Small warehouses, workshops and labs move crates between fixed points all day, and staff lose hours pushing them. They want a low, self-guided flatbed cart that follows coded marks on the floor, carries a load, collects a trolley unaided, and recharges by parking at a stand, with no plug or bare contacts. People walk the same aisles. Floors are indoor, dry and hard, at 5 to 35 °C.

The cart is sold from a catalogue. Its maker is a light metal-fabrication shop. Large moulds and press tools are out of reach, and assembly is by hand at a bench.

| Need | Target or limit |
|---|---|
| Volume | 300 carts with stands a year |
| Payload | 150 kg |
| Trolley | 300 kg gross, also with the payload aboard |
| Top speed | 6 km/h |
| Ramp, with payload | 3% |
| Floor dips | 5 mm |
| Running time | 8 h at 3 km/h on the level, out loaded, back empty |
| Recharge | 2 h |
| Cart size | 1,100 x 700 mm |
| Load face | at most 270 mm high, 500 x 500 mm clear |
| Cart mass | 70 kg, for lifting by two people |
| Parking error at the stand | 8 mm sideways |
| Stand footprint | 460 x 620 mm |
| Supply | 100 V, 15 A wall outlet |
| Protective stop | before reaching a person ahead; ISO 13849-1 level d |

The trolley is fixed. A 16 mm kingpin hangs from its drawbar, with its lower end 274 ±4 mm above the floor. The drawbar's underside is at 295 mm or higher, and it must swing freely. The cart must catch the pin when it backs up 30 mm off centre. Floor marks are 50 mm wide.

**Design reasoning**

**What the wheels must deliver**

I allow 58 kg for the cart. With its payload it weighs 208 kg, and with the trolley 508 kg. I take rolling resistance as 0.015 and a start at 0.3 m/s².

- Payload, starting on a 3% ramp: 208 × 9.81 × 0.045 + 208 × 0.3 = 154 N.
- Trolley, starting on the level: 508 × 9.81 × 0.015 + 508 × 0.3 = 227 N.
- Trolley, steady: 75 N.

**Where wheels, load and pin go**

| Choice | Taken | Alternative, and why it loses |
|---|---|---|
| Driven wheels | two at the rear, two castors in front | Driven wheels amidships put a pin over their axle in the middle of the load face |
| Trolley pin | over the drive axle | At the rear edge, 155 mm behind the axle, every side pull steers the cart |
| Motors | inside the wheels | Two gearmotors about 180 mm long need 360 mm; there are 340 mm between the wheel brackets, and the charging receiver hangs there |
| Charging coil | in the right flank | At the rear a coupled trolley stands in the way; in front the bumper and scanner do |

Electronics that need access sit in two boxes on the rear 338 mm of the deck. About 550 x 570 mm stays flat ahead of them.

**Keeping the load face low**

The frame's underside is at 203 mm and the 165 mm tyre runs beneath it. The 38 mm between these levels takes an 8 mm pad, a 10 mm bracket flange and 8 mm bolt heads, which stand clear of the tyre's crown, and leaves 12 mm. Above come a 30 mm tube, a 3 mm plate and a 4 mm skin, which gives 240 mm. With the same gap, a 200 mm tyre would raise the deck to 275 mm, over the limit.

**A motor in each wheel**

The ramp start needs 154 × 0.0825 / 2 = 6.4 N m a wheel. The bought direct-drive motor gives 7 N m rated and 15 N m peak. The trolley start takes 9.4 N m, briefly. At 193 rpm the tyre runs at 6 km/h, with no gearbox.

The wheel turns on two ball bearings, 6002 and 6203, round a fixed hollow axle. With a dense payload hard against the rear boxes, centred across the cart, a wheel carries about 700 N, 75 mm out from its bracket. That is 52.5 N m. At the 16 mm step with its 8 mm bore the stress is about 140 N/mm². A side push of 210 N at the tread adds 17 N m, or 46 N/mm². Together that is 186 N/mm²; quenched and tempered 42CrMo4 yields at 750. The notch at the sharp step, an off-centre payload and fatigue are still to be worked out. A flat under a screwed cap takes the motor's reaction.

The castors are sprung, 115 N/mm over 10 mm, because the drive wheels are not. A 5 mm dip under one castor twists the cart by 115 × 2.5 × 0.41 = 118 N m. With the payload centred and about 640 N on the drive axle, a drive wheel lifts at 640 × 0.255 = 163 N m.

**Catching the pin**

Stainless cheeks form a channel about 90 mm wide at its mouth and 32 mm at its throat. An 8 mm pin radius leaves 37 mm of error each side. The pin presses a sprung hook down, stops over the axle and is caught behind; a thumb frees it. Both motors at their peak pull 2 × 15 / 0.0825 = 364 N, so I size for 400 N. The latch's 6 mm pivot, in double shear, sees 7 N/mm². Its weakest section, 8.7 x 10 mm under the hook, sees about 75 with the pull at the hook's tip; S235 yields at 235. A pull there, 9 mm above the pivot, also tends to turn the hook down: the hold must be tested and, if it slips, the pivot raised and the hook's tip lowered until they are level.

**Charging through the skirt**

The coils face each other across 30 mm, with a plastic skirt between. The bought charger accepts 20 to 40 mm. It gives 20 A at up to 30 V, so I choose a seven-cell pack that is full at 29.4 V. The transmitter needs 200 V, hence a step-up transformer. It stands under the transmitter, where it adds nothing to the footprint. Slots shift the cart's coil 15 mm either way along the cart.

**Eight hours from one pack**

The pack holds 25.2 × 30 = 756 Wh. Two spring-applied brakes held open at 25 W would eat 400 Wh in a shift. Each therefore opens at full voltage and is then held at 0.45 A, about 5 W. I estimate a mean draw of 84 W for the whole cart.

**Stopping before a person**

Two 8 N m brakes give 194 N at the floor. From 6 km/h at 508 kg, with 0.2 s of delay, the cart stops in 4.0 m; the scanner's field is set to 4.5 m. Scanner, bumper and two stop buttons feed one safety relay, which cuts drive and brake current. The rear has no sensor, so the cart backs at 0.1 m/s.

**Pieces and how they are made**

At 300 a year, laser, brake and saw suit nearly everything. Only shapes that sheet cannot give get a tool.

| Pieces | Material | Process and what it asks |
|---|---|---|
| Shell | ABS, 4 mm | vacuum formed: 3° draft, round corners |
| Frame | S235 tube 30 x 30 x 2, bumper beam 20 x 20 x 1.5, plate pads | sawn or laser cut, castor pads bent, welded in a jig |
| Deck plate | aluminium 5052, 3 mm | laser, countersunk |
| Trays, brackets, boxes | steel DC01 or aluminium 5052 | laser, folded |
| Wheel housings, covers | aluminium A356 | gravity die cast, then turned: draft, ribs, fillets |
| Tyres | natural rubber | cured on the housing |
| Axles | 42CrMo4 | turned, milled, ground |
| Wheel brackets | S235, 10 mm | laser, bent, drilled in a jig |
| Hitch block; latch | aluminium 6061; S235 | milled; laser cut |
| Cheeks, channel floor | stainless 304 | laser; the cheeks bent and rolled |
| Camera hood | ABS | small injection mould |
| Stator carriers; axle clamps | aluminium 6061; S235 | turned; milled |
| Circuit boards | FR4 | etched, reflowed |
| Stand | slotted 6063 section, 20 mm | sawn, drilled, tapped |

A rail with half the payload at the middle of its 620 mm span carries 116 N m, under 80 N/mm² at its lower holes, where S235 yields at 235. Fatigue at the welds is not worked out yet.

Motors, brakes, castors, battery, charger, scanner, camera, computer, relay and contactor are bought.

**Leads**

Each 7 mm motor lead leaves through its axle. Its plug is 15 mm across, so seal and bracket pass over it. Signal leads run on the left and battery leads on the right, through grommets in the tray walls.

**Building and service**

The welded frame takes bumper, rear panel, receiver, drive units, castors and coil first. Then the electronics tray, sensor plate and battery tray are hung from below and the belly cover closes the two trays. Deck plate, shell, hitch and boxes go on top. Four lid screws open each box. The battery comes out from below, with the cart raised: I accept that for a low deck.

**Check against the brief**

| Target | Verdict |
|---|---|
| Payload 150 kg, 3% ramp | met by calculation with the payload centred: 6.4 of 7 N m; grip with a load far forward is to be tested |
| Trolley 300 kg | torque met on the level: 9.4 of 15 N m to start; grip with an empty deck is to be tested |
| 6 km/h | met without a trolley; towing must be slower, see the weak spots |
| 5 mm dips | to be tested: 118 of 163 N m with the payload centred; about 70 mm further forward a drive wheel lifts, so the load cells must bar that too |
| 8 h | 9.0 h estimated with a new pack; to be tested. One that has lost more than a ninth of its capacity falls short and must be replaced |
| Recharge 2 h | 30 Ah / 20 A = 1.5 h; the taper at the end is to be tested |
| Cart size | met: 958 x 620 mm over bumper and stop button |
| Load face | met: 240 mm high, about 550 x 570 mm clear |
| Cart mass | 58 kg allowed, under the limit; to be weighed |
| Parking error 8 mm | gap 22 to 38 mm, inside the charger's 20 to 40 mm; the 2 mm left must cover a cart that stands askew and the stand's setting, so to be tested |
| Stand footprint | met: about 411 x 546 mm, without its loose leads |
| Supply | met: 5 A at 200 V is 10 A at 100 V, about 12 A with losses, behind a 15 A breaker |
| Pin, 30 mm off centre; drawbar | met in size: 37 mm, and 6 mm over the lid strips; the catching and the hold are to be tested |
| Floor marks | reading to be tested |
| 5 to 35 °C | not shown: running time with a cold pack, and heat in the closed tray and boxes, are to be measured |
| Stop before a person | missed: 4.0 m in a 4.5 m field on the level, itself to be tested, but not assured with a trolley down a slope or a dense load far forward |
| Level d | missed as long as the stop is: scanner and relay are rated so, but the whole chain is still to be completed and validated |

Weak spots, all still open:

- Down a 3% slope the loaded cart and its trolley use 150 of the brakes' 194 N, and the cart may overrun its field. Towing stays on the level. A switch that feels the pin, with a speed monitor, must also hold a towing cart to 2 km/h. With 0.06 m/s gained in the delay and brakes a tenth weak, it then stops in 508 × 0.62² / (2 × 25) + 0.2 × 0.62 = 4.0 m, inside the field even there.
- Loaded both ways the pack lasts an estimated 7.9 h, and with trolley and payload 4.7 h at 3 km/h, or 756 / (161 − 75 × 0.28) = 5.4 h at 2 km/h. Such work needs charging stops.
- No sensor guards the rear while the cart backs onto a trolley; only its low speed and the stop buttons protect a person there. A pressure-sensitive edge across the rear must stop the cart within its own give; it may use some of the 142 mm of length still free.
- A 10 mm dip can lift a drive wheel, and its brake then holds nothing; the catalogue must rule out such floors.
- Only the rear wheels drive and brake. With a dense payload over the castors they may slip, and with one at the front edge they can lift. Such loads belong in the middle or against the boxes. Load cells at all four wheels must keep the cart from setting off until the driven pair carries enough of the weight to brake it; a grip test must give that share, and the cells at the wheel brackets may cost some of the 12 mm over the tyre.
- The bumper passes the stand's coil with 14 mm to spare, or 6 mm at the full parking error; how squarely the cart must drive in follows from that and has yet to be set.
- Turning on the spot from rest under full load must be tried on the first cart.

**Not yet fit to share an aisle**

The model that follows has none of these three safeguards, and each of them holds up its release. The safety relay's four inputs are all taken, so it needs more.

Still to be worked out:

- Towing speed: where in the hitch a switch can feel the pin, and a speed monitor of level d.
- Rear edge: from 0.1 m/s the loaded cart, pushing a trolley it has just caught, runs on for 0.1 × 0.2 + 508 × 0.1² / (2 × 194) = 0.033 m on the level. The edge must give more than these 33 mm after it has switched, and stay clear of a trolley that swings. The speed monitor must also hold the cart to this 0.1 m/s whenever it backs.
- Load cells: their seats at the wheel brackets and castors, and the share of the weight below which the cart stays put.

design.py (build123d, millimetres) builds the pieces and their assembly, and ends with product, the parts list, where each made piece names the folder of its shop programs. Its other words: bodies: what moves as one, the first standing still; joins: how the copies of a body hold; joints: a tree, each at 0 in the pose drawn; holds_by: the pair that keeps a setting, or hand, or load; loose: taken away before the rest moves; stops: copies that meet at the end of a range; rolls: how it runs on the floor; springs: their two ends; cables: drawn only; order: each copy with the way it comes from, and how far; show: about six seconds of the product at work; along: threaded on before the wire is fixed; carries: the load of its use; yearly: how many are made in a year; spec: the ratings, loads, sizes and flows of such a product; drives: what moves each axis; tools: tool points with their payload. Part 1 of 4:

FILE: design.py
"""Self-guided flatbed cart with two hub motors, and the stand that charges it without contact."""
import math

from build123d import *


UP, DOWN, RIGHT, LEFT, AHEAD, BACK = (0, 0, 1), (0, 0, -1), (1, 0, 0), (-1, 0, 0), (0, 1, 0), (0, -1, 0)
SIDES = (-1, 1)  # left, right; the cart drives toward +y, and its rear face is y = 0
PITCH = {3: 0.5, 4: 0.7, 5: 0.8, 6: 1, 8: 1.25}
CLEAR = {3: 3.4, 4: 4.5, 5: 5.5, 6: 6.6, 8: 9}
SOCKET_HEAD = {5: (8.5, 4), 6: (10, 5), 8: (13, 6)}  # ISO 4762: head, key
BUTTON_HEAD = {3: (5.7, 1.65, 2), 4: (7.6, 2.2, 2.5), 5: (9.5, 2.75, 3), 6: (10.5, 3.3, 4)}  # ISO 7380: head, height, key
SUNK_HEAD = 8.96  # ISO 10642 M4
NUT = {4: (7, 3.2), 5: (8, 4.7), 8: (13, 6.8)}  # ISO 4032: flats, height
NUT_COLLAR = {4: (6.6, 5), 5: (7.5, 6.2), 8: (12.2, 9.2)}  # ISO 10511: collar, height in all
WASHER = (10, 5.3, 1)  # ISO 7089 M5
CLINCH = {3: (4.2, 6.3, 1.5), 4: (5.4, 7.9, 2), 5: (6.4, 8.7, 2)}  # self-clinching nuts: hole, body, height
RIVET_NUT = {5: (7, 10, 1, 12, 5.5), 6: (9, 13, 1.5, 14, 6.5)}  # hole, head, head height, length, thread length
RIVET_HOLE, RIVET_HEAD = 4.1, 6.7
STANDOFF_D, STANDOFF_H = 4.2, 8
GROMMET_HOLE, GROMMET_BORE = 25, 19  # with the grommet out, every plug passes the hole
CLIP_BASE, CLIP_BORE, CLIP_WALL, CLIP_W, CLIP_Z = 20, 12, 1.5, 8, 8
SHEET, BEND = 2, 2  # trays and brackets: thickness, inside radius
THIN = 1.5
PCB, PCB_HOLE, PCB_EDGE = 1.6, 3.2, 5

# Shell and deck
LENGTH, WIDTH, DECK = 910, 610, 240
SHELL_WALL, SHELL_DRAFT, SHELL_CORNER, SHELL_EDGE = 4, 3, 50, 9
SKIRT_Z, ARCH_Z, ARCH_Y = 100, 112, 290  # the skirt's lower edge is higher beside the drive wheels
NOTCH_W, NOTCH_Z, NOTCH_R = 436, 182, 10
NOSE_NOTCH_W = 300  # the scanner looks out here
PLATE_W, PLATE_L, PLATE_R, PLATE_T = 572, 870, 35, 3
CABLE_WAY_D = 34
SLEEVE_D, SHELL_FLOAT, NOSE_HOLE = 13, 2, 8  # the shell is fixed at its nose, and floats round the steel that carries modules and hitch

# Frame
TUBE, TUBE_WALL, TUBE_R = 30, 2, 4
FRAME_TOP = DECK - SHELL_WALL - PLATE_T
FRAME_Z, FRAME_UNDER = FRAME_TOP - TUBE / 2, FRAME_TOP - TUBE
HANG_Z = FRAME_UNDER - RIVET_NUT[5][2]  # all that hangs under the frame seats on the heads of rivet nuts
RAIL_X, RAIL_REAR = 235, 30
MEMBER_L = 2 * RAIL_X - TUBE
REAR_Y, MODULE_Y, MIDDLE_Y = 55, 235, 470
SPINE_Y, SPINE_L = (REAR_Y + MODULE_Y) / 2, MODULE_Y - REAR_Y - TUBE
RIVET_X, HANG_X = 170, 90
PAD_T, DRIVE_PAD_W = 8, 24
TAB_W, TAB_LOW, TAB_HIGH, TAB_SCREW = 40, -35, 128, 70  # measured up the front wall from the skirt's edge
NOSE_WASHER = (18, 6.4, 1.6)  # ISO 7093 M6
BUMPER_L, BUMPER_H, BUMPER_T, BUMPER_AT, BUMPER_THREAD = 620, 30, 44, -20, 9.5  # it stands 40 ahead of the skirt and gives 25
BUMPER_WING, BUMPER_WING_T, BUMPER_RS = 50, 20, (60, 30)
BEAM, BEAM_WALL, BEAM_R, BEAM_L = 20, 1.5, 3, 2 * RAIL_X - TAB_W
MODULE_Z = FRAME_TOP + PAD_T
SLEEVE = (SLEEVE_D, CLEAR[6], PAD_T - RIVET_NUT[6][2])
DECK_SEAL = (26, 14, 1.5)  # squeezed by a third under the modules, it holds the shell down and closes its holes

# Wheels
TRACK, AXLE_Y, TYRE_D, TYRE_W, TYRE_EDGE = 510, 155, 165, 48, 7
CASTOR_X, CASTOR_Y, CASTOR_SPAN = 205, 775, 130  # a wheel swings 7 clear of the skirt
CASTOR_D, CASTOR_W, CASTOR_H, CASTOR_TRAIL = 125, 37, 155, 38
CASTOR_PLATE, CASTOR_HOLES, CASTOR_T = (100, 85), (80, 60), 3
CASTOR_HUB, CASTOR_AXLE, CASTOR_RACE, CASTOR_RACE_H = 44, 10, 64, 11
CASTOR_ARM, CASTOR_SWING, CASTOR_PLAY, CASTOR_CAMBER = 72, 8, 0.2, 5
CASTOR_SPRING, CASTOR_SPRING_ARM = (25, 12.5, 31.4), 40  # ISO 10243 yellow 25 x 32, 374 N/mm, as fitted
CASTOR_PAD_W, CASTOR_PAD_T, CASTOR_PAD_BEND = 110, 6, 8
MEMBER_YS = (MIDDLE_Y, CASTOR_Y - CASTOR_SPAN / 2, CASTOR_Y + CASTOR_SPAN / 2)

# Hub motor: z runs outward along the axle from the tyre's middle, y up
RIM_R, RIM_Z, CAP_R, CAP_Z = 70, TYRE_W / 2, 24, 28
ROTOR_R, ROTOR_Z, MAGNET_T, YOKE_T, MAGNETS, MAGNET_W = 61, 14, 2, 3.5, 30, 10.5  # the steel ring carries the flux from magnet to magnet
ROTOR_PLAY, STATOR_PRESS = 0.06, 0.08  # on the diameter; the rotor is bonded, since a warm aluminium housing grows off a shrink fit
CUP_PRESS, CONE_PLAY = 0.02, 0.02  # the bearings' turning outer rings are tight (N7), their standing inner rings slide on
WAVE_WASHER = (20, 15.2, 0.5)  # as fitted; it takes up the play between the two bearings
STATOR_R, STATOR_BORE_R, STATOR_Z, SLOTS, TOOTH_W, SLOT_FLOOR_R, SHOE_T, SLOT_MOUTH = 55, 38, 13, 27, 5, 42, 2, 2.2
WINDING_Z = 17.5
OUTER_BEARING, OUTER_BEARING_Z = (15, 20.4, 32, 9), 13  # 6002: bore, inner ring, outside, width
INNER_BEARING, INNER_BEARING_Z = (17, 24.4, 40, 12), -23  # 6203
SEAL_D, SEAL_W, SEAL_Z = 30, 7, -31  # lip seal 17 x 30 x 7
RELIEF_R, RELIEF_Z = 13, 22.7
HOUSING_DISH = [(57, ROTOR_Z), (56.5, 19), (23, 22.5), (22, OUTER_BEARING_Z)]  # left as cast
HOUSING_RIB = [(20, 15), (46, 20.5), (46, 23), (20, 24)]
COVER_R, COVER_Z, CONE_R, CONE_Z, SPIGOT_Z = 69.5, -29, 57, -35, -20
COVER_DISH = [(57, SPIGOT_Z), (56.5, -25), (27.1, -30.3), (26.5, -19.5)]  # left as cast
COVER_RIB = [(24, -25), (54, -25.8), (54, -27), (24, -32)]
RIBS, RIB_W, RIB_DRAFT, RIB_FILLET, CAST_FILLET = 6, 3, 4, 2, 3
NOSE_D, NOSE_BORE, NOSE_Z, NOSE_FLATS, NOSE_FLAT_L = 30, 19, -50, 26, 12
COVER_PCD, COVER_SCREWS, COVER_THREAD = 131, 6, 9
ENCODER_RING, ENCODER_HEAD, ENCODER_GAP, ENCODER_ANGLE = (58, 48, 5), (8, 8, 6), 0.4, 62  # 90 poles of 2 mm, 64 counts a pole
ENCODER_HEAD_R = (ENCODER_RING[0] + ENCODER_HEAD[0]) / 2 + ENCODER_GAP
RING_SEAT_R = ENCODER_RING[1] / 2 - 0.05  # room for the glue
LEAD_IN = 0.5
AXLE_D, AXLE_END, AXLE_BORE, AXLE_FLAT, LEAD_D = 16, -115, 8, 6.5, 7
COLLAR_D, SEAT_D, SEAT_PRESS, WIRE_HOLE, WIRE_HOLE_Z = 22, 20, 0.04, 8, -5
SEAT_END = OUTER_BEARING_Z - WAVE_WASHER[2]
KEY_W, KEY_L, KEY_SUNK, KEYWAY_R = 4, 10, 2.5, 11.8  # DIN 6885 A 4 x 4 x 10
CARRIER_Z, CARRIER_WEB_Z, CARRIER_RIM_R, CARRIER_HUB_R = (-5, 12), 1, 30, 16
SHOULDER_RS, SHOULDER_Z = (35, 41), 15  # the stator is pressed home against it
CLOCK_PIN, CLOCK_PROUD, CLOCK_ANGLE, DOWEL_PRESS = (4, 10), 1.5, 90, 0.02  # ISO 2338; it enters a notch under one tooth
HALL, HALL_R, HALL_LEG = (1.5, 4.1, 3), 53.9, 0.4  # deep, wide, long: each lies in a slot's mouth, 0.85 from the magnets
HALL_ANGLES = [CLOCK_ANGLE + (k + 0.5) * 360 / SLOTS for k in (-3, 0, 3)]  # three slots are 600 electrical degrees
SPOKES, SPOKE_W, WINDOW_R = 3, 9, 3.5
KEY_Z = (CARRIER_WEB_Z + CARRIER_Z[1]) / 2
SENSOR_RS, SENSOR_SPAN, SENSOR_PILLAR, SENSOR_HOLE_R, SENSOR_HOLE_ANGLES = (30, 55.5), 130, 15, 34, (40, 140)
SENSOR_Z = CARRIER_Z[0] - SENSOR_PILLAR - PCB
BRAKE_D, BRAKE_L, BRAKE_PCD, BRAKE_BORE, DISC_D, DISC_Z = 103, 38, 90, 38, 79, (-48, -42)
BRAKE_HOLD, BRAKE_DROP = 0.45, 0.3  # amperes: what holds the open brake, and the least at which it must stay open
LEVER_L, LEVER_W, LEVER_ZS, LEVER_RING_D, LEVER_ANGLE, LEVER_SWING = 112, 12, (-70, -66), 96, 20, 20  # the brake's hand release
BRACKET_T, BRACKET_BEND, BRACKET_W, BRACKET_FACE, RAIL_Z = 10, 12, 104, -75, RAIL_X - TRACK / 2
BRACKET_BACK, BRACKET_TOP = BRACKET_FACE - BRACKET_T, FRAME_UNDER - PAD_T - TYRE_D / 2
DRIVE_BOLTS = [(60, -30), (92, 30)]  # along the rail and across it; a straight key from below passes brake and tyre
BRACKET_WING = [(72, -41), (104, 24), (104, 42), (74, 42), (48, -10)]
CLAMP_W, CLAMP_L, CLAMP_LOW, CLAMP_GAP = 52, 26, -30, 0.3
CLAMP_BOLTS, CAP_BOLTS, CAP_THREAD = [(-15, -19), (15, -19)], (32, 14), 13
CAP_ROOM = 1  # the axle's flat runs past each end of the cap, since the bracket's plate is left as rolled

# Modules and hitch: the right module's outline, from the mouth of the channel round its outer side
MODULE_PLAN = [(46, 33), (285, 33), (285, 338), (52, 338), (16, 285), (16, 85)]
MODULE_RADII = [2, 42, 20, 15, 2, 60]
MODULE_H, LID_T, LID_GAP, CHEEK_TAB = 46, 4, 1, 28
PILLAR_H = MODULE_H - SHEET - LID_T
PILLARS = [(62, 85), (258, 75), (262, 315), (72, 310)]
MODULE_BOLT_X, MODULE_BOLT_YS = 100, (100, 290)
MODULE_BOLTS = [(MODULE_BOLT_X, REAR_Y), (MODULE_BOLT_X, MODULE_Y), *[(RAIL_X, y) for y in MODULE_BOLT_YS]]
CABLE_WAY, MODULE_BOARD = (150, 95), (167, 200)
CHEEK_SCREW_X, MODULE_LAMP_X, MODULE_ROWS = 60, -233, (14, 33)
SERVICE_AT, BUZZER_AT = (265, 18), (-34, 30)
GRILLE_COUNTS, GRILLE_PITCH, GRILLE_HOLE = (9, 4), (8, 8), 5
STRIP_AT, STRIP, STRIP_RIVETS = (155, 255), (46, 138), 110
ANTENNA_AT, ANTENNA, ANTENNA_HOLE = (216, 250), (74, 22, 2), 4
# A trolley's drawbar passes 5 or more above the lids, where it swings freely; its kingpin hangs 13 +-4 into the channel
KINGPIN_D, KINGPIN_Y, KINGPIN_PLAY = 16, AXLE_Y, 1
HOOK_Y = KINGPIN_Y - KINGPIN_D / 2 - KINGPIN_PLAY
HITCH_W, HITCH_H, HITCH_YS, HITCH_BOLT_YS = 28, MODULE_H - SHEET, (135, 280), (196, 240)
HORN_TIP, HORN_LEAD, HITCH_PAD_W, WELD_ROOM = 1.5, 10, 20, 6
HITCH_SLOT_W, HITCH_SLOT_Z, HITCH_FORK_Y, THUMB_YS, THUMB_W, THUMB_DEEP, POCKET_R = 10.6, 14, 186, (188, 240), 21, 14, 4.5
HITCH_BORE, HITCH_SEAT_Z, HITCH_MIDDLE = 11, 7, sum(HITCH_BOLT_YS) / 2
LATCH_T, LATCH_PIVOT, LATCH_PIN, LATCH_HOLE, LATCH_DIP = 10, (258, 35), (6, HITCH_W), 6.1, 9
HOOK_H, HOOK_LAND, HOOK_RAMP, LATCH_NECK, LATCH_UNDER, LATCH_HEEL = 18, 4, 26, 10, 28, (268, 278)
LATCH_SPRING, LATCH_WIRE, LATCH_COILS, LATCH_FREE, LATCH_FITTED = 9.5, 1, 8, 32, 24  # 2.1 N/mm

# Rear panel, receiver and stop button
PANEL_Y, PANEL_XS, PANEL_LOW = 14, (-205, 110), 125
PANEL_SCREW_XS, PANEL_TIE = (-150, -20, 85), (102, 152)
BIG_HOLE, SMALL_HOLE = 22.3, 12.2  # IEC 60947-5-1 panel hole, and that of 12 mm lamps
MAIN_BUTTON_AT, BUTTON_X, LAMP_X, PANEL_ROWS = (-160, 144), -122, -100, (140, 163)
RECEIVER, RECEIVER_AT, RECEIVER_SCREWS = (145, 135, 80), (18, 85.5, 95), (90, 40)
HANGER_YS, HANGER_SCREW_YS = (80, 150), (95, 135)
STOP_AT, STOP_W, STOP_T, STOP_ZS = (154, 34, 140), 54, 6, (116, 224)  # the mushroom stands 10 proud of the skirt above it
STOP_L, STOP_BARREL, STOP_BLOCK_L = 40, 18, 30
FRONT_STOP_X, FRONT_STOP_HOLE = 185, 44  # a second one stands 16 proud of the front wall, behind the end of the bumper's travel

# Trays and what they carry
FLOOR_Z, TRAY_Y, TRAY_L, TRAY_HALF, TRAY_LIP, TRAY_SCREWS = 108, 348, 184, 214, 20, 144
GROMMET_Z, REAR_GROMMET_XS, SIGNAL_X, BATTERY_LEAD_X = 155, (-150, -60, 0, 60, 150), -136, 170
DRIVER, DRIVER_X, POWER, BOARD_Y = (126, 80), 150, (150, 80), -42
CONTROLLER, COMPUTER = (100, 120), (102, 146)
HEAT_PAD, HEAT_PAD_Y = (72, 16), -8  # drawn as fitted, squeezed between board and tray
RELAY, CONTACTOR, FUSE, BUS, RESISTOR = (96, 68, 23), (48, 48, 48), (64, 26, 16), (64, 20, 12), (50, 28, 16)
UNITS_AT = {RELAY: (105, 46), CONTACTOR: (-5, 48), FUSE: (-105, 64), BUS: (-105, 24)}  # as seen from below
RESISTORS_AT = [Pos(-s * 190, 46) * Rot(0, 0, 90) for s in SIDES]
EAR, EAR_T = 7, 3
MOTOR_SOCKET_X, MOTOR_SOCKET_D, MOTOR_SOCKET_L, MOTOR_FLANGE = 106, 16, 12, (20, 3)
MOTOR_PLUG, MOTOR_COUPLING = (15, 36), (12, 8)  # the plug is slimmer than the axle, so that bearing, seal and bracket pass over it
BATTERY, BATTERY_Y, BATTERY_TRAY_W, BATTERY_TRAY_L, BATTERY_WALL_W = (250, 185, 85), 590, 304, 200, 220
STRAP_W, STRAP_SCREW_X, STRAP_PLAY = 60, 141, 1.5
FOAM, FOAM_X = (40, 50, (BATTERY_TRAY_L - BATTERY[1]) / 2 - SHEET), 88  # 8 thick when free
BATTERY_PLUG, BATTERY_PLUG_Y, BATTERY_SOCKET_DEPTH = (56, 36, 16), -55, 15
TRAY_REAR, TRAY_FRONT = TRAY_Y - TRAY_L / 2, TRAY_Y + TRAY_L / 2
BELLY_YS, BELLY_HALF, BELLY_SIDE = (TRAY_REAR + 6, 660), 218, 90
BELLY_TRAY_SCREW, BELLY_BATTERY_SCREW = (195, -TRAY_L / 2 - 12), (139, 50)
COIL_LEAD_Z, COIL_LEAD_CLIP_XS = 124, (85, 175)
SENSOR_PLATE_W, SENSOR_PLATE_YS, SENSOR_LIP = 216, (728, 897), 16
TONGUE_W, TONGUE_Y = 28, 699  # reaches the third screw
CAMERA, CAMERA_Y, CAMERA_HOLES, LAMP_BOARD_D = (38, 38, 30), 770, 28, 56
HOOD_RS, HOOD_H, HOOD_WALL, HOOD_TOP, HOOD_PCD, HOOD_WAY_D, HOOD_WAY_Z = (42, 48), 96, 2, 2.5, 64, 13, 22
SCANNER, SCANNER_Y, SCANNER_HOLES = (80, 80, 95), 859, [(s * 30, y) for s in SIDES for y in (5, 29)]

# Charging coils face each other across the gap at one height
COIL_Y, COIL_Z, COIL_T, COIL_FLANGE, COIL_GAP = 560, 152, 45, 14, 30
CART_COIL, STAND_COIL, COIL_SCREW_EDGE = (210, 100), (230, 155), 16
COIL_BACK, COIL_HANG, COIL_GLAND, COIL_GLAND_L = 249, 100, 20, 14

# Stand, about its own middle
STAND_X, STAND_W, STAND_D, STAND_H, STAND_LOW, LEG_LOW = 540, 390, 300, 258, 68, 30
BAR, BAR_SLOT, BAR_LIP, BAR_ROOM, BAR_DEEP, BAR_CORE, BAR_THREAD = 20, 6.2, 1.6, 11, 6.1, 4.2, 12  # 20 series section, slot 6
STAND_TOP, STAND_SIDE, STAND_FRONT = STAND_H - BAR / 2, (STAND_W - BAR) / 2, (STAND_D - BAR) / 2
COIL_PLATE_X = COIL_BACK + 2 * COIL_T + COIL_GAP - STAND_X
TRANSMITTER, TRANSMITTER_AT, TRANSMITTER_SKIN = (340, 230, 150), (-20, -13), 1.5
TRANSFORMER, TRANSFORMER_AT, TRANSFORMER_FEET = (100, 160, 110), (-2, -40), 76
COIL_BEARER_X = COIL_PLATE_X + SHEET + BAR / 2
TOP_BEARER_XS = (COIL_BEARER_X, 2 * TRANSMITTER_AT[0] - COIL_BEARER_X, STAND_SIDE)
LOW_BEARER_XS = (COIL_BEARER_X, *[TRANSFORMER_AT[0] + s * TRANSFORMER_FEET / 2 for s in SIDES], STAND_SIDE)
BEARER_HOLE_YS = (-90, 10)
OUTRIGGER_X, OUTRIGGER_L, FOOT_X, FOOT_H = -58, 220, 143, 13
LONG_STUD, SHORT_STUD, EARTH_Y, EARTH_WASHER, LUG_T, LUG_L = 60, 25, 100, (10, 5.3, 0.6), 0.8, 17.8
GUSSET, GUSSET_T, GUSSET_HOLE = 32, 3.5, 20
WALL_PLUG_AT, WALL_PLUG = (70, 330), (26, 40, 22)
MAINS_AT, GLANDS_AT = (-132, 110), [(120, 118), (143, 52)]  # on the transmitter's near face, from the middle of its lower edge
TRANSMITTER_SCREWS = [(97, 125), (-161, 7), (161, 7)]  # the earth screw, and those of the panel

# Sockets on the boards, from each board's middle
DRIVER_SOCKETS = {"motor": (0, -27), "sensors": (-28, -31), "brake": (28, -31), "supply": (0, 31), "bus A": (-28, 33), "bus B": (28, 33),
                  "logic": (49, 25), "resistor": (-52, -23)}
POWER_SOCKETS = {"supply": (32, 30), "computer": (32, -24), "controller": (-32, -24), "relay": (-32, 30), "lamp": (-10, 30), "switch": (25, 14),
                 "release": (56, 28), "left driver": (60, 10), "right driver": (60, -8)}
CONTROLLER_SOCKETS = {"supply": (-28, -48), "bus": (0, -48), "link": (28, -48), "panel": (-22, -32), "relay": (24, -32), "lamps": (-24, 50), "beacon": (24, 50)}
SENSOR_PADS, LAMP_SOCKET, SOCKET_H = (0, 34), (-23, 0), 6
COMPUTER_SOCKET_YS, COMPUTER_SOCKET_L, COMPUTER_SOCKET_H = (-54, -32, -10, 12), 18, 15  # link, supply, camera, scanner; they face the channel
COMPUTER_PLUG, COMPUTER_PLUG_TIP = (16, 8, 34), (12, 4.5, 9)
RECEIVER_GLAND_XS, RECEIVER_GLAND_L = (-40, -18, 15), 10  # plus, minus, coil


# Ways of building

def at(point, way=UP, across=None):
    """A place whose z points along way."""
    return Location(Plane(origin=point, z_dir=way, x_dir=across))


def grid(x, y):
    """The corners of a rectangle about the origin."""
    return [(i * x / 2, j * y / 2) for i in SIDES for j in SIDES]


def polar(r, angle):
    return r * math.cos(math.radians(angle)), r * math.sin(math.radians(angle))


def board_holes(size):
    return grid(size[0] - 2 * PCB_EDGE, size[1] - 2 * PCB_EDGE)


def block(xs, ys, zs, mode=Mode.ADD):
    with Locations((min(xs), min(ys), min(zs))):
        Box(*[abs(b - a) for a, b in (xs, ys, zs)], align=Align.MIN, mode=mode)


def disc(d, zs, mode=Mode.ADD):
    with Locations((0, 0, sum(zs) / 2)):
        Cylinder(d / 2, abs(zs[1] - zs[0]), mode=mode)


def bosses(places, d, height):
    with Locations(*places):
        Cylinder(d / 2, height, align=(Align.CENTER, Align.CENTER, Align.MIN))


def holes(places, d, depth):
    """Holes that go in against each place's z."""
    with Locations(*places):
        Cylinder(d / 2, depth, align=(Align.CENTER, Align.CENTER, Align.MAX), mode=Mode.SUBTRACT)


def tapped(places, m, depth):
    """Blind threads; the tap drill goes three pitches deeper."""
    holes(places, m, depth)
    holes(places, m - PITCH[m], depth + 3 * PITCH[m])


def countersinks(places, d, head):
    with Locations(*places):
        Cone(d / 2, head / 2, (head - d) / 2, align=(Align.CENTER, Align.CENTER, Align.MAX), mode=Mode.SUBTRACT)


def perforate(place, counts, pitch, d):
    """A field of vent holes."""
    with Locations(place), GridLocations(*pitch, *counts):
        Cylinder(d / 2, 4, mode=Mode.SUBTRACT)


def outline(points, radii=()):
    """A polygon; radii belong to its corners in turn."""
    with BuildSketch() as sketch:
        with BuildLine():
            Polyline(*points, close=True)
        make_face()
        for point, radius in zip(points, radii):
            if radius:
                fillet(sketch.vertices().sort_by_distance(Vector(point))[0], radius)
    return sketch.sketch


def strip(path, t, radii):
    """The section of a bent sheet: the metal lies left of path, radii are the bends' inside ones."""
    points = [Vector(p) for p in path]
    ways = [(b - a).normalized() for a, b in zip(points, points[1:])]
    lefts = [Vector(-w.Y, w.X) for w in ways]
    far = [p + (a + b) * (t / (1 + a.dot(b))) for p, a, b in zip(points, lefts[:1] + lefts, lefts + lefts[-1:])]
    radii = radii if isinstance(radii, list) else [radii] * (len(path) - 2)
    outside = [a.cross(b).Z > 0 for a, b in zip(ways, ways[1:])]
    near_radii = [r + t * o for r, o in zip(radii, outside)]
    far_radii = [r + t * (not o) for r, o in zip(radii, outside)]
    return outline(points + far[::-1], [0, *near_radii, 0, 0, *far_radii[::-1], 0])


def hat(half, height, flange):
    """A floor on z = 0 with two walls, and a flange turned out at the top of each."""
    return strip([(-flange, height - SHEET), (-half, height - SHEET), (-half, 0), (half, 0), (half, height - SHEET), (flange, height - SHEET)], SHEET, BEND)


def turned(points, radii=()):
    """A half section (radius, z), to be revolved about z."""
    return Plane.XZ * outline(points, radii)


def across_x(sketch, xs):
    """Extrudes a (y, z) section from one x to another."""
    extrude(Plane.YZ.offset(xs[0]) * sketch, amount=xs[1] - xs[0], dir=RIGHT)


def along_y(sketch, ys, mode=Mode.ADD):
    """Extrudes an (x, z) section from one y to another."""
    extrude(Plane.XZ.offset(-ys[0]) * sketch, amount=ys[1] - ys[0], dir=AHEAD, mode=mode)


def about(size):
    return -size / 2, size / 2


# Where the units stand

NOSE = at((0, LENGTH, SKIRT_Z), (0, *polar(1, SHELL_DRAFT)), LEFT)  # the front wall's outer face; y runs up it
TAB_BACK = -SHELL_WALL - PAD_T
DRIVES = [at((s * TRACK / 2, AXLE_Y, TYRE_D / 2), (s, 0, 0), (0, s, 0)) for s in SIDES]
BRAKES = [DRIVES[0], DRIVES[1] * Rot(0, 0, 120)]  # one hole further round, so that both levers point at the rear notch
CASTORS = [Pos(s * CASTOR_X, CASTOR_Y, CASTOR_H) for s in SIDES]
RAIL_L = LENGTH - RAIL_REAR - (FRAME_Z - SKIRT_Z) * math.tan(math.radians(SHELL_DRAFT)) + TAB_BACK / math.cos(math.radians(SHELL_DRAFT))
TRAY, BATTERY_TRAY = at((0, TRAY_Y, HANG_Z), DOWN, LEFT), Pos(0, BATTERY_Y, FLOOR_Z)  # the electronics face the belly cover
TRAY_H = HANG_Z - FLOOR_Z
MODULES = Pos(0, 0, MODULE_Z)
STOPS = [at(STOP_AT, BACK, RIGHT), NOSE * Pos(FRONT_STOP_X, BUMPER_AT - BEAM / 2 + STOP_ZS[1] - STOP_AT[2], -SHELL_WALL - BEAM) * Rot(0, 0, 180)]
FRONT_STOP_WAY = STOPS[1] * Pos(0, 0, BEAM + SHELL_WALL)
STAND = Pos(STAND_X, COIL_Y, 0)
TRANSMITTER_PLACE = STAND * Pos(*TRANSMITTER_AT, STAND_H)
TRANSFORMER_PLACE = STAND * Pos(*TRANSFORMER_AT, STAND_LOW + BAR / 2)
CART_COIL_PLACE = at((COIL_BACK, COIL_Y, COIL_Z), RIGHT, AHEAD)
STAND_COIL_PLACE = STAND * at((COIL_PLATE_X, 0, COIL_Z), LEFT, BACK)
CAMERA_PLACE = at((0, CAMERA_Y, HANG_Z - SHEET), DOWN, RIGHT)
SCANNER_PLACE = at((0, SCANNER_Y, HANG_Z - SHEET), DOWN, LEFT)
DRIVER_PLACES = [TRAY * Pos(-s * DRIVER_X, BOARD_Y, STANDOFF_H) for s in SIDES]
POWER_PLACE = TRAY * Pos(0, BOARD_Y, STANDOFF_H)
CONTROLLER_PLACE, COMPUTER_PLACE = [MODULES * Pos(s * MODULE_BOARD[0], MODULE_BOARD[1], STANDOFF_H) for s in SIDES]

# Hole patterns, each in its own piece's coordinates; z points to the screw's head

DECK_BOLTS = [(s * x, y) for s in SIDES for x, y in MODULE_BOLTS]
DECK_RIVETS = [(s * RIVET_X, y) for y in (REAR_Y, MODULE_Y, *MEMBER_YS) for s in SIDES]
CABLE_WAYS = [(s * CABLE_WAY[0], CABLE_WAY[1]) for s in SIDES]
TRAY_HANG_YS = [TRAY_Y + s * TRAY_SCREWS / 2 for s in SIDES]
COIL_HANG_YS = [COIL_Y + s * COIL_HANG / 2 for s in SIDES]
NOSE_SCREWS = [NOSE * Pos(s * RAIL_X, TAB_SCREW) for s in SIDES]
COVER_HOLES = [polar(COVER_PCD / 2, 30 + k * 360 / COVER_SCREWS) for k in range(COVER_SCREWS)]
SENSOR_HOLES = [polar(SENSOR_HOLE_R, a) for a in SENSOR_HOLE_ANGLES]
CLOCK_HOLE = at((*polar(STATOR_BORE_R + CLOCK_PROUD, CLOCK_ANGLE), KEY_Z), (*polar(1, CLOCK_ANGLE), 0))  # at the pin's outer end
BRAKE_HOLES = [at((*polar(BRAKE_PCD / 2, a), BRACKET_BACK), DOWN) for a in (90, 210, 330)]
CLAMP_HOLES = [at((x, y, BRACKET_BACK), DOWN) for x, y in CLAMP_BOLTS]
FLANGE_HOLES = [at((s * x, BRACKET_TOP - BRACKET_T, RAIL_Z + z), BACK) for s in SIDES for x, z in DRIVE_BOLTS]
PAD_SPAN = math.dist(*DRIVE_BOLTS)
PAD_HOLES = [(s * PAD_SPAN / 2, 0, PAD_T) for s in SIDES]
CLAMP_Z = BRACKET_BACK - CLAMP_L / 2
CAP_HOLES = [at((x, AXLE_FLAT - CLAMP_GAP, CLAMP_Z + z), AHEAD) for x, z in grid(*CAP_BOLTS)]
TRAY_STANDOFFS = [(x + u, BOARD_Y + v) for x, size in ((-DRIVER_X, DRIVER), (DRIVER_X, DRIVER), (0, POWER)) for u, v in board_holes(size)]
TRAY_STUDS = [*[(x + s * (size[0] / 2 + EAR), y) for size, (x, y) in UNITS_AT.items() for s in SIDES],
              *[(p.position.X, p.position.Y + s * (RESISTOR[0] / 2 + EAR)) for p in RESISTORS_AT for s in SIDES]]
TRAY_SOCKETS = [at((-s * MOTOR_SOCKET_X, -TRAY_L / 2, HANG_Z - GROMMET_Z), BACK) for s in SIDES]
TRAY_GROMMETS = [*[at((-x, -TRAY_L / 2, HANG_Z - GROMMET_Z), BACK) for x in REAR_GROMMET_XS],
                 *[at((-x, TRAY_L / 2, HANG_Z - GROMMET_Z), AHEAD) for x in (SIGNAL_X, BATTERY_LEAD_X)]]
BATTERY_SOCKET = Pos(BATTERY[0] / 2, BATTERY_PLUG_Y, GROMMET_Z - FLOOR_Z - SHEET)
TRAY_CLINCHES = [(s * BELLY_TRAY_SCREW[0], BELLY_TRAY_SCREW[1]) for s in SIDES]
BATTERY_CLINCHES = [(s * BELLY_BATTERY_SCREW[0], BELLY_BATTERY_SCREW[1]) for s in SIDES]
BELLY_HOLES = [(x, TRAY_Y + y) for x, y in TRAY_CLINCHES] + [(x, BATTERY_Y + y) for x, y in BATTERY_CLINCHES]
BATTERY_HANGS = [(s * HANG_X, y - BATTERY_Y) for y in MEMBER_YS[:2] for s in SIDES]
SENSOR_HANGS = [*[(s * HANG_X, MEMBER_YS[2]) for s in SIDES], (0, MEMBER_YS[1])]
HOOD_HOLES = [polar(HOOD_PCD / 2, a) for a in (0, 90, 180, 270)]
CAMERA_PATTERN = grid(CAMERA_HOLES, CAMERA_HOLES)
RECEIVER_HOLES = [at((s * RECEIVER[0] / 2, y, z), (s, 0, 0)) for s in SIDES for y, z in grid(*RECEIVER_SCREWS)]
PANEL_SMALLS = [at((x, PANEL_Y, z), BACK, RIGHT) for x in (BUTTON_X, LAMP_X) for z in PANEL_ROWS]
MAIN_BUTTON = at((MAIN_BUTTON_AT[0], PANEL_Y, MAIN_BUTTON_AT[1]), BACK, RIGHT)
TIE_SCREW = at((PANEL_TIE[0], PANEL_Y, PANEL_TIE[1]), BACK)
MODULE_LAMPS = [at((MODULE_LAMP_X, MODULE_PLAN[0][1], z), BACK, RIGHT) for z in MODULE_ROWS]
SERVICE_SOCKET = at((MODULE_PLAN[1][0], *SERVICE_AT), RIGHT, AHEAD)
CHAMFER_WAY = (Vector(MODULE_PLAN[4]) - Vector(MODULE_PLAN[3])).normalized()
CHAMFER_OUT = Vector(CHAMFER_WAY.Y, -CHAMFER_WAY.X)
WALL_MIDDLE = (SHEET + MODULE_H) / 2


def cheek_holes(side):
    """Two screws at the channel's mouth and one at its far end, evenly about the wall's middle."""
    far = Vector(MODULE_PLAN[4]) - CHAMFER_WAY * (CHEEK_TAB / 2 + 1)
    return [*[at((side * CHEEK_SCREW_X, MODULE_PLAN[0][1], WALL_MIDDLE + s * 10), BACK) for s in SIDES],
            at((side * far.X, far.Y, WALL_MIDDLE), (side * CHAMFER_OUT.X, CHAMFER_OUT.Y, 0))]


def module_standoffs(side):
    return [(side * MODULE_BOARD[0] + x, MODULE_BOARD[1] + y) for x, y in board_holes(CONTROLLER if side < 0 else COMPUTER)]


def strip_rivets(side):
    return [(side * STRIP_AT[0], STRIP_AT[1] + s * STRIP_RIVETS / 2) for s in SIDES]


def coil_holes(size):
    return grid(size[0] + COIL_FLANGE, size[1] - 2 * COIL_SCREW_EDGE)


# Shell and deck

def shell_body(inset, low=SKIRT_Z):
    """The shell's solid form, inset from its outer face and drawn down to low."""
    shrink = inset / math.cos(math.radians(SHELL_DRAFT)) + (low - SKIRT_Z) * math.tan(math.radians(SHELL_DRAFT))
    with BuildPart() as body:
        with BuildSketch(Plane.XY.offset(low)), Locations((0, LENGTH / 2)):
            RectangleRounded(WIDTH - 2 * shrink, LENGTH - 2 * shrink, SHELL_CORNER - shrink)
        extrude(amount=DECK - inset - low, taper=SHELL_DRAFT)
        fillet(body.edges().group_by(Axis.Z)[-1], SHELL_EDGE - inset)
    return body.part


def hitch_pad_outline(room=0):
    with BuildSketch() as pad, Locations((0, HITCH_MIDDLE)):
        SlotCenterToCenter(HITCH_BOLT_YS[1] - HITCH_BOLT_YS[0], HITCH_PAD_W + 2 * room, rotation=90)
    return pad.sketch


def make_shell():
    with BuildPart() as shell:
        add(shell_body(0))
        add(shell_body(SHELL_WALL), mode=Mode.SUBTRACT)
        block(about(2 * WIDTH), (-1, ARCH_Y), (0, ARCH_Z), Mode.SUBTRACT)
        for width, y in ((NOTCH_W, 0), (NOSE_NOTCH_W, LENGTH)):
            with BuildSketch(Plane.XZ.offset(-y)):
                RectangleRounded(width, 2 * NOTCH_Z, NOTCH_R)
            extrude(amount=30, both=True, mode=Mode.SUBTRACT)
        holes([(*p, DECK) for p in DECK_BOLTS], SLEEVE_D + 2 * SHELL_FLOAT, SHELL_WALL)
        extrude(Plane.XY.offset(DECK) * hitch_pad_outline(SHELL_FLOAT), amount=SHELL_WALL, dir=DOWN, mode=Mode.SUBTRACT)
        holes([(*p, DECK) for p in CABLE_WAYS], CABLE_WAY_D, SHELL_WALL)
        holes([p * Pos(0, 0, 1) for p in NOSE_SCREWS], NOSE_HOLE, SHELL_WALL + 2)
        holes([FRONT_STOP_WAY * Pos(0, 0, 1)], FRONT_STOP_HOLE, SHELL_WALL + 2)
    return shell.part


def make_deck_plate():
    with BuildPart() as plate:
        with BuildSketch(), Locations((0, LENGTH / 2)):
            RectangleRounded(PLATE_W, PLATE_L, PLATE_R)
        extrude(amount=PLATE_T)
        holes([(*p, PLATE_T) for p in DECK_BOLTS], RIVET_NUT[6][1] + 1, PLATE_T)  # room for the rivet nuts' heads
        extrude(hitch_pad_outline(WELD_ROOM), amount=PLATE_T, dir=UP, mode=Mode.SUBTRACT)
        holes([(*p, PLATE_T) for p in CABLE_WAYS], CABLE_WAY_D, PLATE_T)
        holes([(*p, PLATE_T) for p in DECK_RIVETS], RIVET_HOLE, PLATE_T)
        countersinks([(*p, PLATE_T) for p in DECK_RIVETS], RIVET_HOLE, RIVET_HEAD)
    return plate.part


# Frame

def tube_section():
    with BuildSketch() as section:
        RectangleRounded(TUBE, TUBE, TUBE_R)
        RectangleRounded(TUBE - 2 * TUBE_WALL, TUBE - 2 * TUBE_WALL, TUBE_R - TUBE_WALL, mode=Mode.SUBTRACT)
    return section.sketch


def tube_holes(bolts=(), rivets=(), hangs=()):
    """Places and sizes: M6 rivet nuts and rivets in the top wall, M5 rivet nuts in the lower one."""
    return [*[(at((*p, TUBE / 2)), RIVET_NUT[6][0]) for p in bolts], *[(at((*p, TUBE / 2)), RIVET_HOLE) for p in rivets],
            *[(at((*p, -TUBE / 2), DOWN), RIVET_NUT[5][0]) for p in hangs]]


MEMBER_RIVETS = [(s * RIVET_X, 0) for s in SIDES]
MEMBER_BOLTS = [(s * MODULE_BOLT_X, 0) for s in SIDES]
RAIL_HOLES = tube_holes([(0, y - RAIL_REAR) for y in MODULE_BOLT_YS], hangs=[(0, y - RAIL_REAR) for y in TRAY_HANG_YS + COIL_HANG_YS])
REAR_MEMBER_HOLES = tube_holes(MEMBER_BOLTS, MEMBER_RIVETS, [(x, 0) for x in PANEL_SCREW_XS])
MODULE_MEMBER_HOLES = tube_holes(MEMBER_BOLTS, MEMBER_RIVETS)
CROSS_MEMBER_HOLES = tube_holes(rivets=MEMBER_RIVETS, hangs=[(x, 0) for x in (-HANG_X, 0, HANG_X)])
SPINE_HOLES = tube_holes(hangs=[(0, y - SPINE_Y) for y in HANGER_SCREW_YS])


def frame_tube(plane, length, pattern):
    with BuildPart() as tube:
        extrude(plane * tube_section(), amount=length / 2, both=True)
        for place, d in pattern:
            holes([place], d, TUBE_WALL)
    return tube.part


def make_rail():
    with BuildPart() as rail:
        along_y(tube_section(), (0, RAIL_L + TUBE))
        split(bisect_by=Plane((0, RAIL_L, 0), z_dir=(0, *polar(1, SHELL_DRAFT))), keep=Keep.BOTTOM)  # leans like the front wall
        for place, d in RAIL_HOLES:
            holes([place], d, TUBE_WALL)
    return rail.part


def make_rear_member():
    return frame_tube(Plane.YZ, MEMBER_L, REAR_MEMBER_HOLES)


def make_module_member():
    return frame_tube(Plane.YZ, MEMBER_L, MODULE_MEMBER_HOLES)


def make_cross_member():
    return frame_tube(Plane.YZ, MEMBER_L, CROSS_MEMBER_HOLES)


def make_spine():
    return frame_tube(Plane.XZ, SPINE_L, SPINE_HOLES)


def make_drive_pad():
    """Lies aslant under the rail, and takes two of a wheel bracket's bolts."""
    with BuildPart() as pad:
        with BuildSketch():
            SlotCenterToCenter(PAD_SPAN, DRIVE_PAD_W)
        extrude(amount=PAD_T)
        holes(PAD_HOLES, 8, PAD_T)
    return pad.part


def make_hitch_pad():
    """Welded on the frame; it stands up through deck plate and shell, so that the hitch is bolted metal to metal."""
    with BuildPart() as pad:
        extrude(hitch_pad_outline(), amount=PAD_T, dir=UP)
        holes([(0, y, PAD_T) for y in HITCH_BOLT_YS], 6, PAD_T)
    return pad.part


def make_bumper_beam():
    with BuildPart() as beam:
        with BuildSketch(Plane.YZ):
            RectangleRounded(BEAM, BEAM, BEAM_R)
            RectangleRounded(BEAM - 2 * BEAM_WALL, BEAM - 2 * BEAM_WALL, BEAM_R - BEAM_WALL, mode=Mode.SUBTRACT)
        extrude(amount=BEAM_L / 2, both=True)
    return beam.part


def make_castor_pad():
    half, high = (CASTOR_SPAN + CASTOR_PAD_T) / 2, FRAME_UNDER - CASTOR_H
    with BuildPart() as pad:
        across_x(strip([(-half, high), (-half, 0), (half, 0), (half, high)], CASTOR_PAD_T, CASTOR_PAD_BEND), about(CASTOR_PAD_W))
        holes([(*p, CASTOR_PAD_T) for p in grid(*CASTOR_HOLES)], CLEAR[8], CASTOR_PAD_T)
    return pad.part


def make_nose_tab():
    with BuildPart() as tab:
        with BuildSketch(), Locations((0, (TAB_LOW + TAB_HIGH) / 2)):
            RectangleRounded(TAB_W, TAB_HIGH - TAB_LOW, 4)
        extrude(amount=PAD_T)
        holes([(0, TAB_SCREW, PAD_T)], 6, PAD_T)
        holes([(0, BUMPER_AT, PAD_T)], CLEAR[5], PAD_T)
    return tab.part


# Drive unit

def ribbed(profile, radii, section):
    """A round casting with radial ribs that have draft and fillets; section is their side view, the free edge first."""
    (inner, free), root = section[0], section[-1][1]
    wide = RIB_W / 2 + abs(root - free) * math.tan(math.radians(RIB_DRAFT))
    with BuildPart() as rib:
        across_x(outline([(-RIB_W / 2, free), (RIB_W / 2, free), (wide, root), (-wide, root)]), (inner, section[1][0]))
        along_y(outline(section), about(4 * RIB_W), Mode.INTERSECT)
    with BuildPart() as casting:
        revolve(turned(profile, radii), Axis.Z)
        with PolarLocations(0, RIBS, start_angle=180 / RIBS):
            add(rib.part)
        fillet(casting.edges(Select.NEW), RIB_FILLET)
    return casting.part


DISH_RADII = [0, CAST_FILLET, CAST_FILLET, 0]
OUTER_SEAT_R, OUTER_SEAT_Z = (OUTER_BEARING[2] - CUP_PRESS) / 2, OUTER_BEARING_Z + OUTER_BEARING[3]
INNER_SEAT_R, INNER_SEAT_Z = (INNER_BEARING[2] - CUP_PRESS) / 2, INNER_BEARING_Z + INNER_BEARING[3]

HOUSING_BEARING_BORE = [(OUTER_SEAT_R + LEAD_IN, OUTER_BEARING_Z), (OUTER_SEAT_R, OUTER_BEARING_Z + LEAD_IN), (OUTER_SEAT_R, OUTER_SEAT_Z),
                        (RELIEF_R, OUTER_SEAT_Z), (RELIEF_R, RELIEF_Z), (0, RELIEF_Z)]
HOUSING_OUTSIDE = [(0, CAP_Z), (CAP_R, CAP_Z), (ROTOR_R, RIM_Z), (RIM_R, RIM_Z), (RIM_R, -RIM_Z)]
HOUSING_ROTOR_BORE = [(ROTOR_R + LEAD_IN, -RIM_Z), (ROTOR_R, -RIM_Z + LEAD_IN), (ROTOR_R, ROTOR_Z)]


def make_wheel_housing():
    with BuildPart() as housing:
        add(ribbed(HOUSING_DISH + HOUSING_BEARING_BORE + HOUSING_OUTSIDE + HOUSING_ROTOR_BORE, DISH_RADII, HOUSING_RIB))
        tapped([at((*p, -RIM_Z), DOWN) for p in COVER_HOLES], 4, COVER_THREAD)
    return housing.part


SPIGOT_R = ROTOR_R - 0.05  # H8/f7: 0.1 of play centres the cover
COVER_RING_SEAT = [(RING_SEAT_R, COVER_DISH[-1][1]), (RING_SEAT_R, INNER_SEAT_Z - LEAD_IN), (RING_SEAT_R - LEAD_IN, INNER_SEAT_Z)]
COVER_BORE = [(INNER_SEAT_R + LEAD_IN, INNER_SEAT_Z), (INNER_SEAT_R, INNER_SEAT_Z - LEAD_IN), (INNER_SEAT_R, INNER_BEARING_Z),
              (SEAL_D / 2 + LEAD_IN, INNER_BEARING_Z), (SEAL_D / 2, INNER_BEARING_Z - 1), (SEAL_D / 2, SEAL_Z), (NOSE_BORE / 2, SEAL_Z), (NOSE_BORE / 2, NOSE_Z)]
COVER_OUTSIDE = [(NOSE_D / 2 - 1, NOSE_Z), (NOSE_D / 2, NOSE_Z + 1), (NOSE_D / 2, CONE_Z), (CAP_R, CONE_Z), (CONE_R, COVER_Z), (COVER_R, COVER_Z)]
COVER_SPIGOT = [(COVER_R, -RIM_Z), (SPIGOT_R, -RIM_Z), (SPIGOT_R, SPIGOT_Z - LEAD_IN), (SPIGOT_R - LEAD_IN, SPIGOT_Z)]


def make_wheel_cover():
    with BuildPart() as cover:
        add(ribbed(COVER_DISH + COVER_RING_SEAT + COVER_BORE + COVER_OUTSIDE + COVER_SPIGOT, DISH_RADII, COVER_RIB))
        for s in SIDES:  # two flats drive the brake disc
            block(about(NOSE_D), (s * NOSE_FLATS / 2, s * NOSE_D), (NOSE_Z, NOSE_Z + NOSE_FLAT_L), Mode.SUBTRACT)
        holes([(*p, -RIM_Z) for p in COVER_HOLES], CLEAR[4], -RIM_Z - COVER_Z)
    return cover.part


def make_tyre():
    with BuildPart() as tyre:
        revolve(turned([(RIM_R, -RIM_Z), (TYRE_D / 2, -RIM_Z), (TYRE_D / 2, RIM_Z), (RIM_R, RIM_Z)], [0, TYRE_EDGE, TYRE_EDGE]), Axis.Z)
    return tyre.part


AXLE_STEPS = [(AXLE_D - 0.02, AXLE_END, BRACKET_FACE), (INNER_BEARING[0] - CONE_PLAY, BRACKET_FACE, INNER_SEAT_Z), (COLLAR_D, INNER_SEAT_Z, CARRIER_WEB_Z),
              (SEAT_D + SEAT_PRESS, CARRIER_WEB_Z, SEAT_END), (OUTER_BEARING[0] - CONE_PLAY, SEAT_END, OUTER_SEAT_Z)]  # diameter, from, to
AXLE_FLAT_ZS = (BRACKET_BACK - CLAMP_L - CAP_ROOM, BRACKET_BACK + CAP_ROOM)


def make_axle():
    with BuildPart() as axle:
        for d, *zs in AXLE_STEPS:
            disc(d, zs)
        for (d, *zs), end, size in ((AXLE_STEPS[0], 0, LEAD_IN), (AXLE_STEPS[1], 0, 0.3), (AXLE_STEPS[3], 1, LEAD_IN), (AXLE_STEPS[4], 1, LEAD_IN)):
            rims = axle.edges().filter_by(GeomType.CIRCLE)
            chamfer([e for e in rims if abs(e.radius - d / 2) < 0.001 and abs(e.arc_center.Z - zs[end]) < 0.001], size)
        disc(AXLE_BORE, (AXLE_END, OUTER_SEAT_Z), Mode.SUBTRACT)  # the motor's lead comes in here
        holes([at((0, COLLAR_D / 2, WIRE_HOLE_Z), AHEAD)], WIRE_HOLE, COLLAR_D / 2)
        block(about(AXLE_D), (AXLE_FLAT, AXLE_D), AXLE_FLAT_ZS, Mode.SUBTRACT)  # takes the motor's reaction
        with BuildSketch(Plane.XZ.offset(KEY_SUNK - SEAT_D / 2)), Locations((0, KEY_Z)):
            SlotOverall(KEY_L, KEY_W, rotation=90)
        extrude(amount=-KEY_W, mode=Mode.SUBTRACT)
    return axle.part


def carrier_windows():
    with BuildSketch() as windows:
        Circle(CARRIER_RIM_R - 0.5)
        Circle(CARRIER_HUB_R, mode=Mode.SUBTRACT)
        with PolarLocations(CARRIER_RIM_R / 2, SPOKES, start_angle=90):
            Rectangle(CARRIER_RIM_R + 2, SPOKE_W, mode=Mode.SUBTRACT)
        fillet(windows.vertices().filter_by(lambda v: abs(v.Y) > 0.001), WINDOW_R)
    return windows.sketch


CARRIER_BORE = [(CARRIER_RIM_R, CARRIER_Z[0]), (CARRIER_RIM_R, CARRIER_WEB_Z), (SEAT_D / 2 + LEAD_IN, CARRIER_WEB_Z),
                (SEAT_D / 2, CARRIER_WEB_Z + LEAD_IN), (SEAT_D / 2, CARRIER_Z[1])]
CARRIER_R = STATOR_BORE_R + STATOR_PRESS / 2
CARRIER_BACK = [(SHOULDER_RS[0], CARRIER_Z[1]), (SHOULDER_RS[0], SHOULDER_Z), (SHOULDER_RS[1], SHOULDER_Z)]
CARRIER_OUTSIDE = [(SHOULDER_RS[1], STATOR_Z), (CARRIER_R, STATOR_Z), (CARRIER_R, CARRIER_Z[0] + LEAD_IN), (CARRIER_R - LEAD_IN, CARRIER_Z[0])]
CLOCK_DEPTH = CLOCK_PIN[1] + 1


def make_stator_carrier():
    with BuildPart() as carrier:
        revolve(turned(CARRIER_BORE + CARRIER_BACK + CARRIER_OUTSIDE), Axis.Z)
        extrude(carrier_windows(), amount=CARRIER_Z[1], dir=UP, mode=Mode.SUBTRACT)
        block(about(KEY_W), (0, KEYWAY_R), CARRIER_Z, Mode.SUBTRACT)
        tapped([at((*p, CARRIER_Z[0]), DOWN) for p in SENSOR_HOLES], 3, 7)
        holes([CLOCK_HOLE], CLOCK_PIN[0] - DOWEL_PRESS, CLOCK_DEPTH)
    return carrier.part


def make_wheel_bracket():
    with BuildPart() as bracket:
        across_x(strip([(-BRACKET_W / 2, BRACKET_BACK), (BRACKET_TOP, BRACKET_BACK), (BRACKET_TOP, RAIL_Z + BRACKET_WING[-1][1])], BRACKET_T, BRACKET_BEND), about(BRACKET_W))
        with BuildSketch(Plane((0, BRACKET_TOP, RAIL_Z), RIGHT, BACK)):
            add(outline(BRACKET_WING + [(-x, z) for x, z in BRACKET_WING[::-1]], [8] * 2 * len(BRACKET_WING)))
        extrude(amount=BRACKET_T)
        with BuildSketch(Plane.XY.offset(BRACKET_BACK)):  # the lower end is round like the brake
            Rectangle(2 * BRACKET_W, BRACKET_W, align=(Align.CENTER, Align.MAX))
            Circle(BRACKET_W / 2, mode=Mode.SUBTRACT)
        extrude(amount=BRACKET_T, mode=Mode.SUBTRACT)
        holes([(0, 0, BRACKET_FACE)], AXLE_D, BRACKET_T)
        holes(BRAKE_HOLES, CLEAR[5], BRACKET_T)
        holes(CLAMP_HOLES, 8, BRACKET_T)
        holes(FLANGE_HOLES, CLEAR[8], BRACKET_T)
    return bracket.part


def clamp_outline():
    top = AXLE_FLAT - CLAMP_GAP
    with BuildSketch() as section:
        add(outline([(-CLAMP_W / 2, CLAMP_LOW), (CLAMP_W / 2, CLAMP_LOW), (CLAMP_W / 2, top), (-CLAMP_W / 2, top)], [4, 4]))
        with Locations((0, AXLE_D / 2)):
            SlotCenterToCenter(AXLE_D, AXLE_D, rotation=90, mode=Mode.SUBTRACT)
    return section.sketch


def make_axle_clamp():
    with BuildPart() as clamp:
        extrude(Plane.XY.offset(BRACKET_BACK) * clamp_outline(), amount=CLAMP_L, dir=DOWN)
        holes([(*p, BRACKET_BACK) for p in CLAMP_BOLTS], CLEAR[8], CLAMP_L)
        tapped(CAP_HOLES, 6, CAP_THREAD)
    return clamp.part


def make_axle_cap():
    with BuildPart() as cap:
        with BuildSketch():
            RectangleRounded(CLAMP_W, CLAMP_L, 4)
            with Locations(*grid(*CAP_BOLTS)):
                Circle(CLEAR[6] / 2, mode=Mode.SUBTRACT)
        extrude(amount=PAD_T)
    return cap.part


def sensor_outline():
    with BuildSketch() as sector:
        Circle(SENSOR_RS[1])
        Circle(SENSOR_RS[0], mode=Mode.SUBTRACT)
        add(outline([(0, 0), *[polar(2 * SENSOR_RS[1], 90 + k * SENSOR_SPAN / 2) for k in (-1, 0, 1)]]), mode=Mode.INTERSECT)
    return sector.sketch


def make_sensor_board():
    with BuildPart() as board:
        extrude(sensor_outline(), amount=PCB, dir=UP)
        holes([(*p, PCB) for p in SENSOR_HOLES], PCB_HOLE, PCB)
    return board.part


def make_stator():
    with BuildPart() as stator:
        with BuildSketch():
            Circle(STATOR_R)
            Circle(STATOR_R - SHOE_T, mode=Mode.SUBTRACT)
            with PolarLocations(STATOR_R - 1, SLOTS, start_angle=CLOCK_ANGLE + 180 / SLOTS):
                Rectangle(3 * SHOE_T, SLOT_MOUTH, mode=Mode.SUBTRACT)
            with PolarLocations((SLOT_FLOOR_R + STATOR_R) / 2 - 1, SLOTS, start_angle=CLOCK_ANGLE):
                Rectangle(STATOR_R - SLOT_FLOOR_R, TOOTH_W)
            Circle(SLOT_FLOOR_R)
            Circle(STATOR_BORE_R, mode=Mode.SUBTRACT)
            with PolarLocations(STATOR_BORE_R, 1, start_angle=CLOCK_ANGLE):
                Rectangle(2 * CLOCK_PROUD + 0.4, CLOCK_PIN[0] + 0.05, mode=Mode.SUBTRACT)
        extrude(amount=STATOR_Z, both=True)
        with Locations(*[Rot(0, 0, a) * Pos(HALL_R, 0, -STATOR_Z) for a in HALL_ANGLES]):  # pockets for the Hall sensors
            Box(2 * SHOE_T, HALL[1] + 0.1, 2 * HALL[2], mode=Mode.SUBTRACT)
    return stator.part


def make_hall_sensor():
    """Its three legs reach down to the sensor board."""
    with BuildPart() as sensor:
        block(about(HALL[0]), about(HALL[1]), (0, HALL[2]))
        with GridLocations(0, 1.27, 1, 3):
            Box(HALL_LEG, HALL_LEG, -STATOR_Z - SENSOR_Z - PCB, align=(Align.CENTER, Align.CENTER, Align.MAX))
    return sensor.part


def make_block(size):
    """A foam pad, or the encoder's head."""
    with BuildPart() as piece:
        block(about(size[0]), about(size[1]), (0, size[2]))
    return piece.part


def make_winding():
    with BuildPart() as winding:
        with BuildSketch(Plane.YZ.offset(SLOT_FLOOR_R)):
            RectangleRounded(TOOTH_W + 4.4, 2 * WINDING_Z, 4)
            Rectangle(TOOTH_W, 2 * STATOR_Z, mode=Mode.SUBTRACT)
        coil = extrude(amount=10.5, mode=Mode.PRIVATE)
        with PolarLocations(0, SLOTS, start_angle=CLOCK_ANGLE):
            add(coil)
        revolve(turned([(39, -16), (43, -16), (43, -13.5), (39, -13.5)]), Axis.Z)  # the phase connections
    return winding.part


def make_rotor():
    with BuildPart() as rotor:
        with BuildSketch():
            Circle(ROTOR_R - YOKE_T)
            Circle(ROTOR_R - YOKE_T - MAGNET_T, mode=Mode.SUBTRACT)
            with PolarLocations(ROTOR_R - YOKE_T, MAGNETS):
                Rectangle(3 * MAGNET_T, 2 * math.pi * STATOR_R / MAGNETS - MAGNET_W, mode=Mode.SUBTRACT)
            add(ring_section(2 * ROTOR_R - ROTOR_PLAY, 2 * (ROTOR_R - YOKE_T)))
        extrude(amount=ROTOR_Z, both=True)
    return rotor.part


def ring_section(outside, bore):
    with BuildSketch() as section:
        Circle(outside / 2)
        Circle(bore / 2, mode=Mode.SUBTRACT)
    return section.sketch


def make_ring(outside, bore, width, edge=0.3):
    """A bearing's ring or the encoder's, a washer or a sleeve."""
    with BuildPart() as ring:
        extrude(ring_section(outside, bore), amount=width)
        chamfer(ring.edges().filter_by(GeomType.CIRCLE), edge)
    return ring.part


def make_seal():
    r, big = INNER_BEARING[0] / 2, SEAL_D / 2
    with BuildPart() as seal:
        revolve(turned([(big - 0.4, 0), (big, 0.7), (big, SEAL_W), (big - 1.7, SEAL_W), (big - 1.7, 2), (r + 2.2, 2), (r + 2.4, 6.5), (r + 1.5, 6.5), (r, 5), (r + 1.4, 2), (r + 1.5, 0)]), Axis.Z)
    return seal.part


def make_key():
    with BuildPart() as key:
        with BuildSketch():
            SlotOverall(KEY_L, KEY_W)
        extrude(amount=KEY_W)
    return key.part
